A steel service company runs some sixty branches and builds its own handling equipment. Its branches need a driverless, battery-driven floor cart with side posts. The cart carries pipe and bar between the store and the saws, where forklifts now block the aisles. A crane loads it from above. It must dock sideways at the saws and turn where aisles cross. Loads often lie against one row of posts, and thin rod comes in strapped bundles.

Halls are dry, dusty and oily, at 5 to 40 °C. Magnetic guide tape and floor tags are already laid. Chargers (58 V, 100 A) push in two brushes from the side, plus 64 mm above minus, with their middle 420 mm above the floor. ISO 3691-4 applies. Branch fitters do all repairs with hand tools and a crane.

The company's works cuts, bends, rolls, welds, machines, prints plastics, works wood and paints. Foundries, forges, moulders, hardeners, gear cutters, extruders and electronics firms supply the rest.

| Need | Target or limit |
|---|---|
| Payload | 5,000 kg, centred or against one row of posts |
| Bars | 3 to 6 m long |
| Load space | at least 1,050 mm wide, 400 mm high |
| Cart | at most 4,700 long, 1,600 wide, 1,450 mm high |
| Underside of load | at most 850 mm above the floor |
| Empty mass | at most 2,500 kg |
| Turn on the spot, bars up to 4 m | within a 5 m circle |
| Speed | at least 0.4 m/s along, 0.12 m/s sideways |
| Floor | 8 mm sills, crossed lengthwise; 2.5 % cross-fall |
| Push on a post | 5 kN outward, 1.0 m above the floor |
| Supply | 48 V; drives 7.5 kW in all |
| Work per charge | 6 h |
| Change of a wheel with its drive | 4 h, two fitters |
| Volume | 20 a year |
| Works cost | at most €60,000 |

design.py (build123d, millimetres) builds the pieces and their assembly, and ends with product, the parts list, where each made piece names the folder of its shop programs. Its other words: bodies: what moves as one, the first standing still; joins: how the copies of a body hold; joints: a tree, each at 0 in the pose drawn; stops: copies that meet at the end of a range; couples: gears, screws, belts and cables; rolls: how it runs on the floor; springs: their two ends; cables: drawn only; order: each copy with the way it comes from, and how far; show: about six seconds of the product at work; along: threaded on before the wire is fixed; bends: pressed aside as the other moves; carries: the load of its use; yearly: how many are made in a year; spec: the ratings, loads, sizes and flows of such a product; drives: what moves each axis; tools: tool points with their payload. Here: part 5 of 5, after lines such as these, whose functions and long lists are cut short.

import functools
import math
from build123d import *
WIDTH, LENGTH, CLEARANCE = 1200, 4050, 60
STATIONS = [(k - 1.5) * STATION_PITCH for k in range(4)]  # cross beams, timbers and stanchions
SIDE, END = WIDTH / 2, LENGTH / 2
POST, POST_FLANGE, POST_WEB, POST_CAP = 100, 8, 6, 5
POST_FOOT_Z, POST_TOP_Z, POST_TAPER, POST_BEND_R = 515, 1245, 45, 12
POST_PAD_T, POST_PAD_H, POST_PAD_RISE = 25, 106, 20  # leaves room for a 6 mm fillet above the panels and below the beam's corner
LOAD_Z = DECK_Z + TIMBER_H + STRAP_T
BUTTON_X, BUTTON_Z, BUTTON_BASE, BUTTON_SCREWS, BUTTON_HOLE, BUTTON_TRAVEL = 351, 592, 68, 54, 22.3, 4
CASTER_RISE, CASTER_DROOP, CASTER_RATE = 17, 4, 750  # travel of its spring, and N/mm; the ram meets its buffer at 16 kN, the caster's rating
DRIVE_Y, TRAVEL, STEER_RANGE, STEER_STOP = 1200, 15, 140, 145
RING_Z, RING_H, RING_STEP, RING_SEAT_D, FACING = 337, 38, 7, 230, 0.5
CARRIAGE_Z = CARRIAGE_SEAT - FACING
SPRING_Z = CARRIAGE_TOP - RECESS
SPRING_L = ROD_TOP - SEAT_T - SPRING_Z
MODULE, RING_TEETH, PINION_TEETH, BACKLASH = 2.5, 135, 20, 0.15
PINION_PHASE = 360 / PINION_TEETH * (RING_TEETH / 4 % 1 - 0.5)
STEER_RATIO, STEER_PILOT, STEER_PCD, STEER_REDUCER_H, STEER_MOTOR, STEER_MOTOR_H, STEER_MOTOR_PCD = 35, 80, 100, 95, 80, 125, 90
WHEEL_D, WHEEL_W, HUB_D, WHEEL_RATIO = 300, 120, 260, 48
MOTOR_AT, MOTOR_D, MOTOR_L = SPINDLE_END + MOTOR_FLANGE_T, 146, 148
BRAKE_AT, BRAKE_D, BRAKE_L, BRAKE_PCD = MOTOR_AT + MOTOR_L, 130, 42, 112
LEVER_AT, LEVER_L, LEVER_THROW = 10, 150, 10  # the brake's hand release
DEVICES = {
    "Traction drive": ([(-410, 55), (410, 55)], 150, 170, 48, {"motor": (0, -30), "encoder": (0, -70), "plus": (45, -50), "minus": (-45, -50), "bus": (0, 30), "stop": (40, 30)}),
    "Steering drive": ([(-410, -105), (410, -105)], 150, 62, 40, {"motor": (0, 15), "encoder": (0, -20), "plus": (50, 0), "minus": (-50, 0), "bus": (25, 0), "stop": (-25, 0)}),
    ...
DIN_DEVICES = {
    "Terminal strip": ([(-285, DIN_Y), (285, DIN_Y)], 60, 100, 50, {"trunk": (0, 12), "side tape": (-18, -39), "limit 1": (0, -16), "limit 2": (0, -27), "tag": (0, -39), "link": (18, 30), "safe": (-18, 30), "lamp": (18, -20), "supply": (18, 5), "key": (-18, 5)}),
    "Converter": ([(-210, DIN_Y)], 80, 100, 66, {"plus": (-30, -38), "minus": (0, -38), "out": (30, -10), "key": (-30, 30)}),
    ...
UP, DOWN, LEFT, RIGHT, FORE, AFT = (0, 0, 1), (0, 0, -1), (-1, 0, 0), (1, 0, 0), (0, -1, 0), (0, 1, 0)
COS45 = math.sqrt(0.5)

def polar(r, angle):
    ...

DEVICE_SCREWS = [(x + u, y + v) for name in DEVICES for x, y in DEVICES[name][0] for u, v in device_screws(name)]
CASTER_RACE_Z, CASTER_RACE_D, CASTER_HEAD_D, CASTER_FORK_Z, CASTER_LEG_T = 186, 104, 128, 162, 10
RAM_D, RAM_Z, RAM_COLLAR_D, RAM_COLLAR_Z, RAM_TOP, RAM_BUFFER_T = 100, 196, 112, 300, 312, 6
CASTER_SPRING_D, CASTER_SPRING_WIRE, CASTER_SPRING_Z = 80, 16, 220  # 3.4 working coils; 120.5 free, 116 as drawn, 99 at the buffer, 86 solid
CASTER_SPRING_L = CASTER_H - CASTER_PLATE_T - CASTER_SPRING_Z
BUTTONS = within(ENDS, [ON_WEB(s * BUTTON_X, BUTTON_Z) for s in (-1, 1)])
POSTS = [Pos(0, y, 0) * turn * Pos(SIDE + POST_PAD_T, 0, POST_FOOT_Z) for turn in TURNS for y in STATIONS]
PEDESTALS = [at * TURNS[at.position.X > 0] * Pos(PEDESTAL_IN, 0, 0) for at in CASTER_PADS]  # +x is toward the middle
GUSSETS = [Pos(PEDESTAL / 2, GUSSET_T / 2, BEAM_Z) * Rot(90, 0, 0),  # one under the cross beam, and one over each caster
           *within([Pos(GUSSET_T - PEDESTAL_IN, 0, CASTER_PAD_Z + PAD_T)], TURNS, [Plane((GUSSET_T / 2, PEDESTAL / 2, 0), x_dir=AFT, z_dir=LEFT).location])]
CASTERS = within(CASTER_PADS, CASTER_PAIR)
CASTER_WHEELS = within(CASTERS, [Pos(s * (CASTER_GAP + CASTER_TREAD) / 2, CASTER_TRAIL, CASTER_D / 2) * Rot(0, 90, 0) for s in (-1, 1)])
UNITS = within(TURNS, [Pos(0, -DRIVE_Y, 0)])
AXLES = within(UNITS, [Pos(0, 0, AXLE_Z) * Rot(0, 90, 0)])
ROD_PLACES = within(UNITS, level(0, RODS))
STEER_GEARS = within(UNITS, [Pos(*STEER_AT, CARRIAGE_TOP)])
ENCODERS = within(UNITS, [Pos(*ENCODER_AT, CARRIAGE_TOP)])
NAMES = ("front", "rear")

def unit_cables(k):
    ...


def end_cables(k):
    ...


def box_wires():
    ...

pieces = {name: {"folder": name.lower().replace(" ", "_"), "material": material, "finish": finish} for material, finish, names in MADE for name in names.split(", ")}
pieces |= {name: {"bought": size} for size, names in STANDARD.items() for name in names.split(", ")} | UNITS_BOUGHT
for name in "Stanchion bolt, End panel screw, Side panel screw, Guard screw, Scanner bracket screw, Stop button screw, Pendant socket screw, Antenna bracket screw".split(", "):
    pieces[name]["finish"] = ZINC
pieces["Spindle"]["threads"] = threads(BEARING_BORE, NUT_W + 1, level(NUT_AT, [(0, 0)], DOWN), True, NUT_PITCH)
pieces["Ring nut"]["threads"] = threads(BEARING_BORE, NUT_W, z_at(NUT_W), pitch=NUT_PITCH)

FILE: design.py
def of(name, k=0, each=1):
    """The copies of a piece that belong to the k-th end, unit or post, which has so many each."""
    return [f"{name}-{k * each + n + 1}" for n in range(each)]


def share(k, names):
    """The same for a list such as "Hub, 12 Hub bolt"."""
    counted = [(name.split(" ", 1) if name[0].isdigit() else (1, name)) for name in names.split(", ")]
    return [copy for each, name in counted for copy in of(name, k, int(each))]


def joined(how, these, those):
    return [[a, b, how] for a in these for b in those]


def paired(how, these, those):
    return [[a, b, how] for a, b in zip(these, those, strict=True)]


def put(what, way=None, travel=None):
    return {"put": what} | ({"from": [round(v, 4) for v in way], "travel": travel} if way else {})


def led_in(what, *path):
    return {"put": what, "path": [list(move) for move in path]}


def group(name, steps, way, travel):
    return [{"group": name, "steps": steps}, put([f"@{name}"], way, travel)]


def turned_with(k, way):
    """A way of the front end, as the k-th end has it."""
    return way if k == 0 else (-way[0], -way[1], way[2])


def hinge(name, on, at, axis, **more):
    return {"name": name, "type": "hinge", "on": on, "moves": more.pop("moves", name), "at": list(at.position), "axis": list(axis), **more}


SIDE_BEAMS, STRIP_NAMES = of("Side beam", 0, 2), ["Front strip-1", "Rear strip-1"]
SCANNER_CORNERS = ["Antenna corner-1", "Scanner corner-1"]
CROSS_BEAMS = ["End cross beam-1", "Cross beam-1", "Cross beam-2", "End cross beam-2"]
bodies, joints, couples, stops, springs, drives = {"frame": SIDE_BEAMS}, [], [], [], [], []

# All welds are MAG fillets; the deck is stitch welded. The screws of drive units, casters and stanchions go in with medium thread locker,
# which no join names
joins = [
    *joined("weld", CROSS_BEAMS, SIDE_BEAMS), *joined("weld", of("Bay rail", 0, 2), of("Low rail", 0, 2)), *joined("weld", ["Charge plate-1"], [SIDE_BEAMS[1], "Upright-6"]),
    *joined("weld", [*of("End deck", 0, 2), "Middle deck-1"], SIDE_BEAMS), *joined("weld", ["Middle deck-1"], of("Cross beam", 0, 2)),
    *paired("weld", of("Cable duct", 0, 3), [SIDE_BEAMS[0], *SIDE_BEAMS]),
    *paired("press", of("Duct bush", 0, 6), sorted(2 * of("Cable duct", 0, 3))), *joined("weld", of("Cable clamp", 0, 3), ["Cross beam-1"]),
    *joined("weld", of("Box end", 0, 2), ["Box body-1"]), *joined("press", of("Chassis standoff", 0, 4) + of("Lid nut", 0, 6), ["Box body-1"]),
    *joined("press", of("Board standoff", 0, 6), ["Chassis plate-1"]), *joined("snap", of("Box grommet", 0, 3), ["Box body-1"]),
    *joined("snap", of("Chassis grommet", 0, 3), ["Chassis plate-1"]),
    *paired("snap", of("Cable entry", 0, 2), of("Box end", 0, 2)), *joined("press", of("Filter nut", 0, 8), ["Box lid-1"]), *joined("press", of("Battery nut", 0, 4), ["Battery tray-1"]),
    ["Tail grommet-1", STRIP_NAMES[0], "snap"], ["Antenna grommet-1", SCANNER_CORNERS[0], "snap"],
    *joined("snap", share(0, "2 Terminal strip, Converter, Safety controller, Motion monitor, Vehicle controller, Radio"), ["Device rail-1"]),
    *joined("press", of("Terminal boot", 0, 2), ["Charge block-1"]),
    *paired("rests", share(0, "2 Wide chock, Slim chock"), ["End deck-1", "End deck-2", "End deck-1"]),
    *joined("rests", ["Rod bundle-1", "Bar stack-1", "Bar pair-1"], of("Timber strap", 0, 4)[1:]),
    *joined("tie", of("Rod bundle strap", 0, 4), ["Rod bundle-1"]),
    *joined("tie", of("Bar stack strap", 0, 2), ["Bar stack-1"]), *joined("tie", of("Bar pair strap", 0, 2), ["Bar pair-1"]),
]
order = [
    put(SIDE_BEAMS[:1]), put(CROSS_BEAMS, UP, 160), put(SIDE_BEAMS[1:], LEFT, 50), put(of("Drive bearer", 0, 4), UP, 110), put(of("Diaphragm", 0, 2), UP, 110),
    put(share(0, "4 Drive pad, 3 Cable duct, 3 Cable clamp"), DOWN, 50), put(of("Pedestal", 0, 4), DOWN, 50), put(of("Pedestal gusset", 0, 12), DOWN, 250), put(of("Caster pad", 0, 4), DOWN, 50),
    put(of("Cable saddle", 0, 2), UP, 110), put(of("Upright", 0, 8), DOWN, 250), put(["Charge plate-1"], LEFT, 40),
    put(of("Low rail", 0, 2), DOWN, 50), put(of("Bay rail", 0, 2), DOWN, 60), put(of("Skid", 0, 4), DOWN, 20),
]
fitting_out = []

for k, name in enumerate(NAMES):  # the two ends, and the two sides
    way = functools.partial(turned_with, k)
    corners, out = [SCANNER_CORNERS[k], *of("Plain corner", k)], way((-COS45, -COS45, 0))
    joins += [
        *joined("weld", of("Drive bearer", k, 2), share(k, "Cross beam, End cross beam, Diaphragm")), *paired("weld", of("Drive pad", k, 2), of("Drive bearer", k, 2)),
        *joined("weld", of("Upright", k, 4), [SIDE_BEAMS[k], *of("Low rail", k)]), *joined("weld", share(k, "3 Strip rib, Panel stop") + corners + SIDE_BEAMS, [STRIP_NAMES[k]]),
        *paired("weld", corners, [SIDE_BEAMS[1 - k], SIDE_BEAMS[k]]), *joined("weld", share(k, "End rail, Panel stop"), corners),
        *paired("weld", of("Lifting doubler", k, 2), corners), *joined("weld", of("End deck", k), [*share(k, "Cross beam, End cross beam"), STRIP_NAMES[k], *corners]),
        *joined("weld", of("Stanchion pad", k, 4), [SIDE_BEAMS[k]]), *joined("weld", of("Skid", k, 2), of("Low rail", k)), [*of("Cable saddle", k), of("Drive bearer", k, 2)[1], "weld"],
        *paired("weld", of("Guard lid", k, 2), share(k, "Guard skirt, Scanner guard")), [*share(k, "Guard skirt, Scanner guard"), "weld"],
    ]
    order += group(f"{name} strip", [put([STRIP_NAMES[k]]), put(of("Strip rib", k, 3), way(FORE), 60), put(of("Panel stop", k), DOWN, 20)], way(FORE), 50)
    for n, (corner, inward) in enumerate(zip(corners, (RIGHT, LEFT))):
        order += group(f"{name} corner {n + 1}", [put([corner]), put([of("Lifting doubler", k, 2)[n]], way(inward), 200)], way(FORE), 200)
    screws = lambda piece, each, n: of(piece, k, 2 * each)[n * each:(n + 1) * each]
    fitting_out += [
        *group(f"{name} tape sensor", [put(of("Sensor bracket", k)), put(of("Tape sensor", k), DOWN, 30), put(of("Sensor screw", k, 2), UP, 60)], DOWN, 110),
        put(of("Sensor bracket screw", k, 2), way(FORE), 20), put(of("Junction box", k), way(FORE), 40), put(of("Junction box screw", k, 2), way(FORE), 30),
        put(of("Sounder", k), UP, 20), put(of("Sounder screw", k, 2), UP, 80),
        *[put(share(2 * k + n, "Stop button base, Stop button body, Stop button mushroom"), way(FORE), 110) for n in (0, 1)], put(of("Stop button screw", k, 8), way(FORE), 70),
        put(of("Lamp", k), way(FORE), 80), put(of("Lamp screw", k, 2), way(AFT), 20),
        *group(f"{name} scanner", [put(of("Laser scanner", k)), put(of("Scanner bracket", k), way((COS45, COS45, 0)), 20), put(of("Scanner screw", k, 2), way((COS45, COS45, 0)), 50)], out, 100),
        put(screws("Scanner bracket screw", 1, 0), way(FORE), 20), put(screws("Scanner bracket screw", 1, 1), way(LEFT), 20),
        *group(f"{name} guard", [put(of("Scanner guard", k)), put(of("Guard skirt", k), DOWN, 20), put(screws("Guard lid", 1, 0), DOWN, 20), put(screws("Guard lid", 1, 1), UP, 20)], out, 180),
        put(screws("Guard screw", 2, 0), way(FORE), 20), put(screws("Guard screw", 2, 1), way(LEFT), 20),
    ]
order += [put(of("End rail", 0, 2), DOWN, 60), *[put(of("Stanchion pad", k, 4), turned_with(k, RIGHT), 40) for k in (0, 1)]]
order += [put(["Middle deck-1"], UP, 30), put(["End deck-1"], UP, 30), put(["End deck-2"], UP, 30)]
order += [put(of("Duct bush", 0, 6)[k::2], turned_with(k, FORE), 20) for k in (0, 1)]
order += [put(share(k, part), turned_with(k, FORE), 30) for k in (0, 1) for part in ("Unit socket", "4 Unit socket screw")]

for k, name in enumerate(NAMES):  # the two drive units
    way, mine = functools.partial(turned_with, k), functools.partial(share, k)
    carriage, fork, wheel, rotor, pinion, steering_rotor, pickup, lever = (f"{name} {part}" for part in ("carriage", "fork", "wheel", "rotor", "pinion", "steering rotor", "encoder gear", "brake lever"))
    bodies |= {
        carriage: mine("Carriage plate, 4 Sleeve, 8 Plain bush, 12 Sleeve screw, Slewing inner ring, 8 Inner ring bolt, 2 Inner ring dowel, Steering reducer housing, "
                       "4 Steering reducer screw, Steering motor stator, 4 Steering motor screw, Angle encoder, 3 Angle encoder screw, 2 Limit switch, 4 Limit switch screw, "
                       "2 Gear guard, 4 Gear guard screw, 2 Buffer"),
        fork: mine("Turntable, Stop pin, Stop pin bolt, Cable arm, Axis grommet, Fork cheek, 2 Cheek dowel, 6 Cheek screw, Cable guide, Cable guide cap, 2 Cable guide screw, "
                   "Slewing gear ring, 8 Gear ring bolt, 2 Gear ring dowel, Spindle, 8 Spindle bolt, 2 Hub bearing cone, Cone spacer, Ring nut, 2 Ring nut screw, "
                   "Wheel reducer housing, Traction motor stator, 8 Traction motor washer, 8 Traction motor bolt, Brake magnet, 3 Brake screw, Brake switch, 2 Brake switch screw, Motor encoder, 2 Motor encoder screw"),
        wheel: mine("Hub, Tyre, 2 Hub bearing cup, Cup spacer, Lip seal, Hub cover, Cover seal, 3 Cover screw, 12 Hub bolt, Coupling ring, Drive dog, 12 Output bolt, Wheel reducer output"),
        rotor: mine("Traction motor rotor, Wheel reducer input, Brake disc"),
        pinion: mine("Steering reducer output, Pinion, Pinion key, Pinion washer, Pinion screw"),
        steering_rotor: mine("Steering motor rotor, Steering reducer input"),
        pickup: mine("Angle encoder shaft, Encoder key, Encoder gear, Encoder gear screw"),
        lever: mine("Brake lever"),
    }
    joints += [
        {"name": f"{name} suspension", "type": "slide", "on": "frame", "moves": carriage, "at": list((UNITS[k] * Pos(0, 0, CARRIAGE_Z)).position), "axis": list(UP), "range": [-TRAVEL, TRAVEL]},
        # Proximity switches stop the steering just past its range, and the pin meets the lug at STEER_STOP.
        hinge(f"{name} steering", carriage, UNITS[k] * Pos(0, 0, RING_Z + RING_H / 2), UP, moves=fork, range=[-STEER_RANGE, STEER_RANGE]),
        hinge(wheel, fork, AXLES[k], RIGHT), hinge(rotor, fork, AXLES[k] * Pos(0, 0, MOTOR_AT), RIGHT),
        hinge(pinion, carriage, STEER_GEARS[k], UP), hinge(steering_rotor, carriage, STEER_GEARS[k] * Pos(0, 0, STEER_REDUCER_H), UP), hinge(pickup, carriage, ENCODERS[k], UP),
        hinge(lever, fork, AXLES[k] * Pos(0, 0, BRAKE_AT + LEVER_AT), UP, range=[0, LEVER_THROW], holds_by=mine("Brake lever, Brake magnet")),
    ]
    stops += [{"joint": f"{name} suspension", "at": s * TRAVEL, "between": [of("Sleeve", k, 4)[0], other]} for s, other in ((-1, *of("Bottom plate", k)), (1, of("Spring seat", k, 4)[0]))]
    couples += [
        {"follows": pinion, "drive": f"{name} steering", "ratio": -RING_TEETH / PINION_TEETH, "between": mine("Pinion, Slewing gear ring")},
        {"follows": pickup, "drive": f"{name} steering", "ratio": -RING_TEETH / PINION_TEETH, "between": mine("Encoder gear, Slewing gear ring")},
        {"follows": steering_rotor, "drive": pinion, "ratio": STEER_RATIO, "between": mine("Steering reducer input, Steering reducer output"), "unit": True},
        {"follows": rotor, "drive": wheel, "ratio": WHEEL_RATIO, "between": mine("Wheel reducer input, Wheel reducer output"), "unit": True},
    ]
    drives += [  # motor torque x ratio x 0.9; the drives give twice that for a few seconds
        {"joint": f"{name} steering", "by": mine("Steering motor stator, Steering motor rotor"), "rated": 510, "peak": 1020, "speed": 76, "brake": False},
        {"joint": wheel, "by": mine("Traction motor stator, Traction motor rotor"), "rated": 820, "peak": 1640, "speed": 187, "brake": True},
    ]
    springs += [{"copy": copy, "from": [carriage, list((at * Pos(0, 0, SPRING_Z)).position)], "to": ["frame", list((at * Pos(0, 0, SPRING_Z + SPRING_L)).position)]}
                for copy, at in zip(of("Suspension spring", k, 4), ROD_PLACES[4 * k:])]
    joins += [
        *joined("press", mine("2 Cheek dowel"), mine("Fork cheek")), [*mine("Axis grommet, Cable arm"), "snap"],
        *joined("weld", mine("2 Cage wall"), mine("Top plate")),
        *paired("press", mine("8 Plain bush"), sorted(2 * mine("4 Sleeve"))),
        *joined("press", mine("Lip seal, 2 Hub bearing cup"), mine("Hub")),
        *paired("press", mine("2 Drive dowel"), mine("2 Drive pad")), *joined("press", mine("2 Gear ring dowel"), mine("Turntable")), *joined("press", mine("2 Inner ring dowel"), mine("Slewing inner ring")),
    ]
    cones, cups, bushes = mine("2 Hub bearing cone"), mine("2 Hub bearing cup"), mine("8 Plain bush")
    hub_steps = [
        put(mine("Hub")), put(cups[:1], way(LEFT), 110), put(mine("Cup spacer"), way(LEFT), 70), put(cups[1:], way(LEFT), 60),
        put(cones[:1], way(RIGHT), 70), put(mine("Lip seal"), way(RIGHT), 30),
    ]
    wheel_steps = [
        put(mine("Spindle")), *group(f"{name} hub", hub_steps, way(LEFT), 130), put(mine("Cone spacer"), way(LEFT), 70), put(cones[1:], way(LEFT), 60),
        put(mine("Ring nut"), way(LEFT), 30), put(mine("2 Ring nut screw"), way(LEFT), 30),
    ]
    carriage_steps = [
        put(mine("Carriage plate")), put(mine("4 Sleeve"), DOWN, 120), put(mine("12 Sleeve screw"), DOWN, 80), put(bushes[0::2], DOWN, 50), put(bushes[1::2], UP, 50),
        put(mine("Steering reducer housing, Steering reducer output, Steering reducer input"), UP, 90), put(mine("4 Steering reducer screw"), UP, 100),
        put(mine("Pinion key"), way((*polar(1, PINION_PHASE), 0)), 20), put(mine("Pinion"), DOWN, 60), put(mine("Pinion washer"), DOWN, 30), put(mine("Pinion screw"), DOWN, 40),
        put(mine("Steering motor stator, Steering motor rotor"), UP, 50), put(mine("4 Steering motor screw"), UP, 140),
        put(mine("Angle encoder, Angle encoder shaft"), UP, 90), put(mine("3 Angle encoder screw"), UP, 80), put(mine("Encoder key"), way(RIGHT), 20), put(mine("Encoder gear"), DOWN, 60), put(mine("Encoder gear screw"), way(LEFT), 40),
        put(mine("2 Limit switch"), UP, 30), put(mine("4 Limit switch screw"), UP, 30), put(mine("2 Gear guard"), DOWN, 60), put(mine("4 Gear guard screw"), DOWN, 60), put(mine("2 Buffer"), UP, 30),
    ]
    unit_steps = [
        put(mine("Turntable")), *group(f"{name} cheek", [put(mine("Fork cheek")), put(mine("2 Cheek dowel"), UP, 30)], DOWN, 30), put(mine("6 Cheek screw"), UP, 50), put(mine("2 Gear ring dowel"), UP, 30),
        put(mine("Slewing inner ring, Slewing gear ring"), UP, 90), put(mine("8 Gear ring bolt"), DOWN, 300), put(mine("2 Inner ring dowel"), UP, 30),
        *group(f"{name} wheel", wheel_steps, way(LEFT), 270), put(mine("8 Spindle bolt"), way(RIGHT), 110),
        *group(f"{name} carriage", carriage_steps, UP, 110), put(mine("8 Inner ring bolt"), UP, 60),
        put(mine("Stop pin"), UP, 100), put(mine("Cable arm"), UP, 30), put(mine("Stop pin bolt"), UP, 120), put(mine("Axis grommet"), UP, 30),
        put(mine("Cable guide"), way(RIGHT), 60), led_in(mine("Cable guide cap"), way((30, 0, 0)), (0, 0, -60), way((150, 0, 0))), put(mine("2 Cable guide screw"), way(RIGHT), 60),
        put(mine("4 Guide rod"), UP, 200), put(mine("Bottom plate"), DOWN, 320), put(mine("4 Lower rod washer"), DOWN, 20), put(mine("4 Lower rod screw"), DOWN, 40),
        put(mine("4 Suspension spring"), UP, 140), put(mine("4 Spring seat"), UP, 100),
        # The springs are drawn as fitted; a press pushes the top plate down against their 3.7 kN until its screws are in
        *group(f"{name} cage", [put(mine("Top plate")), put(mine("2 Cage wall"), DOWN, 20)], UP, 330),
        put(mine("4 Upper rod washer"), UP, 20), put(mine("4 Upper rod screw"), UP, 50), put(mine("6 Cage screw"), DOWN, 40),
        put(mine("Wheel reducer housing, Wheel reducer output, Wheel reducer input"), way(RIGHT), 310),
        put(mine("Traction motor stator, Traction motor rotor"), way(RIGHT), 200), put(mine("8 Traction motor washer"), way(RIGHT), 180), put(mine("8 Traction motor bolt"), way(RIGHT), 180),
        put(mine("Brake magnet, Brake disc, Brake lever"), way(RIGHT), 70), put(mine("3 Brake screw"), way(RIGHT), 70), put(mine("Motor encoder"), way(RIGHT), 30), put(mine("2 Motor encoder screw"), way(RIGHT), 30),
        led_in(mine("Brake switch"), way((0, -20, 0)), (0, 0, -120)), put(mine("2 Brake switch screw"), way(FORE), 100),
        put(mine("Drive dog"), way(LEFT), 30), put(mine("12 Output bolt"), way(LEFT), 50), put(mine("Coupling ring"), way(LEFT), 40),
        {"group": f"{name} cover", "steps": [put(mine("Hub cover")), put(mine("Cover seal"), way(RIGHT), 30)]}, led_in([f"@{name} cover"], way((-65, 0, 0)), (0, 0, -300)),
        put(mine("3 Cover screw"), way(LEFT), 60), led_in(mine("Tyre"), way((-131, 0, 0)), (0, 0, -20), way((-30, 0, 0)), (0, 0, -300)), put(mine("12 Hub bolt"), way(LEFT), 60),
        put(mine("4 Drive shim"), UP, 20),
    ]
    order += [put(mine("2 Drive dowel"), DOWN, 30), *group(f"{name} drive unit", unit_steps, DOWN, 600), put(mine("4 Drive bolt"), DOWN, 60)]
    order += [put(mine("Traction plug, Steering plug, 7 Signal plug"), way(FORE), 30)]

for k in range(len(PEDESTALS)):
    pedestal, gussets = of("Pedestal", k), of("Pedestal gusset", k, len(GUSSETS))
    joins += [*joined("weld", pedestal + gussets[:1], of("End cross beam", k % 2)), *joined("weld", gussets, pedestal), *joined("weld", pedestal + gussets[1:], of("Caster pad", k))]

for k, at in enumerate(CASTERS):
    swivel, ram = f"caster {k + 1}", f"caster ram {k + 1}"
    on_axis = lambda z: list((at * Pos(0, 0, z)).position)
    bodies |= {ram: share(k, "Caster ram, Caster buffer, Caster spring"), swivel: of("Caster fork", k)}  # the spring rides in the ram's pocket
    joints += [{"name": ram, "type": "slide", "on": "frame", "moves": ram, "at": on_axis(RAM_Z), "axis": list(UP), "range": [-CASTER_DROOP, CASTER_RISE]},
               hinge(swivel, ram, at * Pos(0, 0, CASTER_RACE_Z), UP)]
    stops += [{"joint": ram, "at": end, "between": share(k, f"{meets}, Caster plate")} for end, meets in ((-CASTER_DROOP, "Caster ram"), (CASTER_RISE, "Caster buffer"))]
    springs.append({"copy": f"Caster spring-{k + 1}", "from": [ram, on_axis(CASTER_SPRING_Z)], "to": ["frame", on_axis(CASTER_SPRING_Z + CASTER_SPRING_L)]})
    for n in (2 * k, 2 * k + 1):
        bodies[f"caster wheel {n + 1}"] = share(n, "Caster wheel, Caster tread, 2 Caster bearing")
        joints.append(hinge(f"caster wheel {n + 1}", swivel, CASTER_WHEELS[n], RIGHT))
    order += [put(of("Caster shim", k), DOWN, 350), put(share(k, "Caster plate, Caster spring, Caster ram, Caster buffer, Caster fork, 2 Caster wheel, 2 Caster tread, 4 Caster bearing"), DOWN, 350)]
    order += [led_in(of("Caster bolt", 2 * k + n, 2), (0, 0, -40), (x, 0, 0), (0, 0, -300)) for n, x in enumerate((-25, 25))]

for k, at in enumerate(BUTTONS):
    bodies[f"stop {k + 1}"] = of("Stop button mushroom", k)
    joints.append({"name": f"stop {k + 1}", "type": "slide", "on": "frame", "moves": f"stop {k + 1}", "at": list(at.position), "axis": list(turned_with(k // 2, AFT)), "range": [0, BUTTON_TRAVEL]})

box_steps = [
    put(["Box body-1"]), put(["Box end-1"], FORE, 20), put(["Box end-2"], AFT, 20), put(of("Chassis standoff", 0, 4), LEFT, 20),
    *[led_in(of("Lid nut", 0, 6)[n::2], (-10, 0, 0), (0, 0, z), (60, 0, 0)) for n, z in enumerate((40, -40))],
    put(["Cable entry-1"], FORE, 20), put(["Cable entry-2"], AFT, 20), put(of("Box grommet", 0, 3), LEFT, 20),
]
lid_steps = [put(["Box lid-1"]), put(of("Filter nut", 0, 8), LEFT, 20), put(share(0, "Filter fan, Outlet filter"), RIGHT, 20), put(of("Filter screw", 0, 8), RIGHT, 60)]
cradle_steps = [put(["Battery cradle-1"]), put(of("Slide channel", 0, 2), UP, 100), *[put(of("Slide channel screw", k, 4), turned_with(k, AFT), 20) for k in (0, 1)]]
drawer_steps = [
    put(["Battery tray-1"]), put(of("Battery nut", 0, 4), DOWN, 20), put(["Drawer handle-1"], UP, 20), put(of("Drawer handle screw", 0, 2), DOWN, 20),
    *[put(share(k, part), turned_with(k, way), 20) for k in (0, 1) for part, way in (("Slide runner", AFT), ("4 Slide runner screw", FORE))],
    put(["Battery-1"], UP, 100), put(of("Battery bolt", 0, 4), UP, 30),
]
chassis_steps = [
    put(["Chassis plate-1"]), put(of("Chassis grommet", 0, 3), RIGHT, 20), put(of("Board standoff", 0, 6), LEFT, 20), put(["Device rail-1"], RIGHT, 20), put(of("Device rail screw", 0, 3), RIGHT, 20),
    put([copy for name in DEVICES for copy in of(name, 0, len(DEVICES[name][0]))], RIGHT, 30), put(of("Device screw", 0, len(DEVICE_SCREWS)), RIGHT, 70),
    put([copy for name in DIN_DEVICES for copy in of(name, 0, len(DIN_DEVICES[name][0]))], RIGHT, 70), put(["Output board-1"], RIGHT, 70), put(of("Board screw", 0, 6), RIGHT, 70),
]
for k in (2, 3):
    order += group(f"tape sensor {k + 1}", [put(of("Sensor bracket", k)), put(of("Tape sensor", k), DOWN, 30), put(of("Sensor screw", k, 2), UP, 60)], DOWN, 110)
    order.append(led_in(of("Sensor bracket screw", k, 2), turned_with(k - 2, (-100, 0, 0)), (0, 0, -120)))
order += [
    *group("tag reader", [put(["Sensor bracket-5"]), put(["Tag reader-1"], DOWN, 30), put(of("Sensor screw", 4, 2), UP, 60)], DOWN, 110), led_in(of("Sensor bracket screw", 4, 2), (0, -100, 0), (0, 0, -120)),
    put(share(0, "Charge block, 2 Charge contact, 2 Pole nut"), LEFT, 50), put(of("Charge block screw", 0, 4), LEFT, 40),
    put(of("Charge lug", 0, 2), RIGHT, 30), put(of("Charge washer", 0, 2), RIGHT, 30), put(of("Charge nut", 0, 2), RIGHT, 30), put(of("Terminal boot", 0, 2), RIGHT, 40),
    *group("battery cradle", cradle_steps, LEFT, 850), put(of("Cradle screw", 0, 4), UP, 30),
    *group("electrical box", box_steps, RIGHT, 300), led_in(of("Box bolt", 0, 4), (0, 0, 50), (250, 0, 0)), *group("chassis", chassis_steps, RIGHT, 300), put(of("Chassis screw", 0, 4), RIGHT, 250),
    *group("box lid", lid_steps, RIGHT, 120), put(of("Lid screw", 0, 6), RIGHT, 100),
    *group("battery drawer", drawer_steps, LEFT, 850),
    *fitting_out,
    put(["Tail grommet-1", "Antenna grommet-1"], FORE, 70), put(["Pendant socket-1", "Pendant plug-1"], FORE, 80), put(of("Pendant socket screw", 0, 4), FORE, 80),
    put(["Key switch-1", "Reset button-1"], AFT, 110), led_in(of("Switch nut", 0, 2), (0, -50, 0), (0, 0, -200), (0, 150, 0)),
    put(["Antenna bracket-1"], FORE, 20), put(of("Antenna bracket screw", 0, 4), FORE, 30), put(["Antenna-1"], UP, 40), put(["Antenna nut-1"], DOWN, 30),
    put(of("Timber", 0, 4), UP, 20), put(of("Timber washer", 0, 8), UP, 40), put(of("Timber bolt", 0, 8), UP, 100), put(of("Timber strap", 0, 4), UP, 100), put(of("Timber screw", 0, 12), UP, 50),
]
for k, middle in enumerate(("Side panel-1", "Charge panel-1")):
    order += [put(of("End panel", k), turned_with(k, FORE), 40), put(of("End panel screw", k, 4), turned_with(k, FORE), 20),
              put([middle, *of("Wheel panel", k, 2)], turned_with(k, RIGHT), 20), put(of("Side panel screw", k, 12), turned_with(k, RIGHT), 20)]

for k in range(len(POSTS)):
    way = functools.partial(turned_with, k // len(STATIONS))
    inner, outer, web, cap = share(k, "Stanchion inner flange, Stanchion outer flange, Stanchion web, Stanchion cap")
    stiffeners, bolts = of("Stanchion stiffener", k, 4), of("Stanchion bolt", k, 4)
    joins += joined("weld", [web, cap, *stiffeners], [inner, outer]) + joined("weld", stiffeners, [web])
    order += group(f"stanchion {k + 1}", [put([inner]), put([web], way(RIGHT), 20), put([outer], way(RIGHT), 100), put(stiffeners[:2], way(FORE), 60), put(stiffeners[2:], way(AFT), 60), put([cap], UP, 20)], way(RIGHT), 40)
    order += [led_in(pair, way((32, 0, 0)), way((0, y, 0))) for pair, y in ((bolts[:2], -50), (bolts[2:], 50))]

order.append(put(share(0, "2 Wide chock, Slim chock"), UP, 100))
for bars, bands in (("Rod bundle", "4 Rod bundle strap"), ("Bar pair", "2 Bar pair strap"), ("Bar stack", "2 Bar stack strap")):
    order += group(bars.lower(), [put(of(bars)), {"put": share(0, bands), "in_place": "tied"}], UP, 600)

PAYLOAD_KG = 5000
both = lambda joint, value: {f"{name} {joint}": value for name in NAMES}
swivels = lambda angle: {f"caster {k + 1}": angle for k in range(len(CASTERS))}

product = {
    "name": "Pipe-handling AGV with stanchions",
    "yearly": 20,
    "pieces": pieces,
    "bodies": bodies,
    "joins": joins,
    "joints": joints,
    "stops": stops,
    "couples": couples,
    "springs": springs,
    "bends": [[copy, *of("Top plate", k)] for k in (0, 1) for copy in of("Buffer", k, 2)],
    "drives": drives,
    "rolls": {"along": list(FORE), "wheels": [[f"{name} wheel", f"Tyre-{k + 1}"] for k, name in enumerate(NAMES)] + [[f"caster wheel {n + 1}", f"Caster tread-{n + 1}"] for n in range(len(CASTER_WHEELS))]},
    "tools": [{"on": "Timber strap-2", "at": [0, 0, LOAD_Z], "payload_kg": PAYLOAD_KG}],
    "carries": [{"on": of("Timber strap", 0, 4), "newtons": PAYLOAD_KG * 9.81}],
    # Rails and what hangs on them:
    # 48 V, battery, 250 A: fuse, isolator and two contactors in series (50 mm2), precharge across the second, plus and minus blocks.
    #   Traction drives 100 A, 200 A peak (25 mm2), each to its motor (3 x 16 mm2, orange) and motor encoder (green).
    #   Steering drives 25 A, 60 A peak (6 mm2), each to its motor (3 x 4 mm2, orange) and its encoder (green).
    # 48 V, behind the isolator and a 10 A control fuse, ahead of the contactors, so that a stopped cart still warns:
    #   Output board 3 A: both lamps 0.1 A through the trunks; both brakes 0.95 A (black), fed through the safety controller's two relays in series (yellow).
    # 24 V, converter on the same fuse, 10 A; the key switch turns it on (rear trunk, black). It feeds only the branch fuse block (blue, 2.5 mm2):
    #   3 A safety controller with motion monitor, scanners and contactor coils; 2 A vehicle controller with radio; 1 A fan;
    #   2 A each terminal strip, with its junction box (rated 4 A) and sensor leads (0.25 mm2, 3 A).
    #   Safety controller: four stop buttons in two channels and the reset button (junction boxes, grey trunks), two scanners and both brake switches (yellow).
    #   On a stop the drives slow the cart down; 0.5 s later it takes their torque off (yellow), opens both brake relays and drops both contactors.
    #   It starts again only if both relays and both contactors' mirror contacts (yellow) show that they opened, and both brake levers are at home.
    #   Motion monitor: both motor encoders (green), which it repeats to the traction drives, and both angle encoders (violet). From their speed and direction
    #   the safety controller alone chooses the scanners' fields (ISO 3691-4), and stops the cart above 0.5 m/s, 0.15 m/s sideways or 0.1 m/s in the docking field.
    #   Vehicle controller: drives and battery on CAN (violet), the steering angles over its link to the safety controller (grey), limit switches,
    #   four tape sensors, tag reader, pendant socket, both sounders, the board's inputs.
    #   Radio: antenna (black coaxial).
    # 58 V, side contacts, 100 A: straight to the battery's charge relay (25 mm2), which leaves them dead until the charger asks.
    # Each drive unit is unplugged at its diaphragm and lowered out whole.
    # Control leads are drawn as one cable for all their cores, and with no plugs at their other ends
    "cables": [cable for k in (0, 1) for cable in unit_cables(k) + end_cables(k)] + box_wires(),
    "order": order,
    "show": [
        {"move": {"roll": 900}, "seconds": 2},
        {"move": both("steering", 90) | swivels(90), "seconds": 1.2},
        {"move": both("steering", -90) | swivels(-90) | both("suspension", 10), "seconds": 2.4},
        {"move": both("steering", 0) | swivels(0) | both("suspension", 0), "seconds": 1.2},
        {"move": {"roll": 0}, "seconds": 2},
    ],
    "spec": {
        "grams": 2_000_000,
        "size": [WIDTH + 2 * (POST_PAD_T + POST), None, POST_TOP_Z + POST / 2],
        "volts": 48, "watts": 7500,
        "loads": [{"on": "Stanchion inner flange-2", "newtons": 5000, "way": list(RIGHT), "at": [SIDE + POST_PAD_T, STATIONS[1], 1000]}],  # a rolling tonne of pipe
    },
}
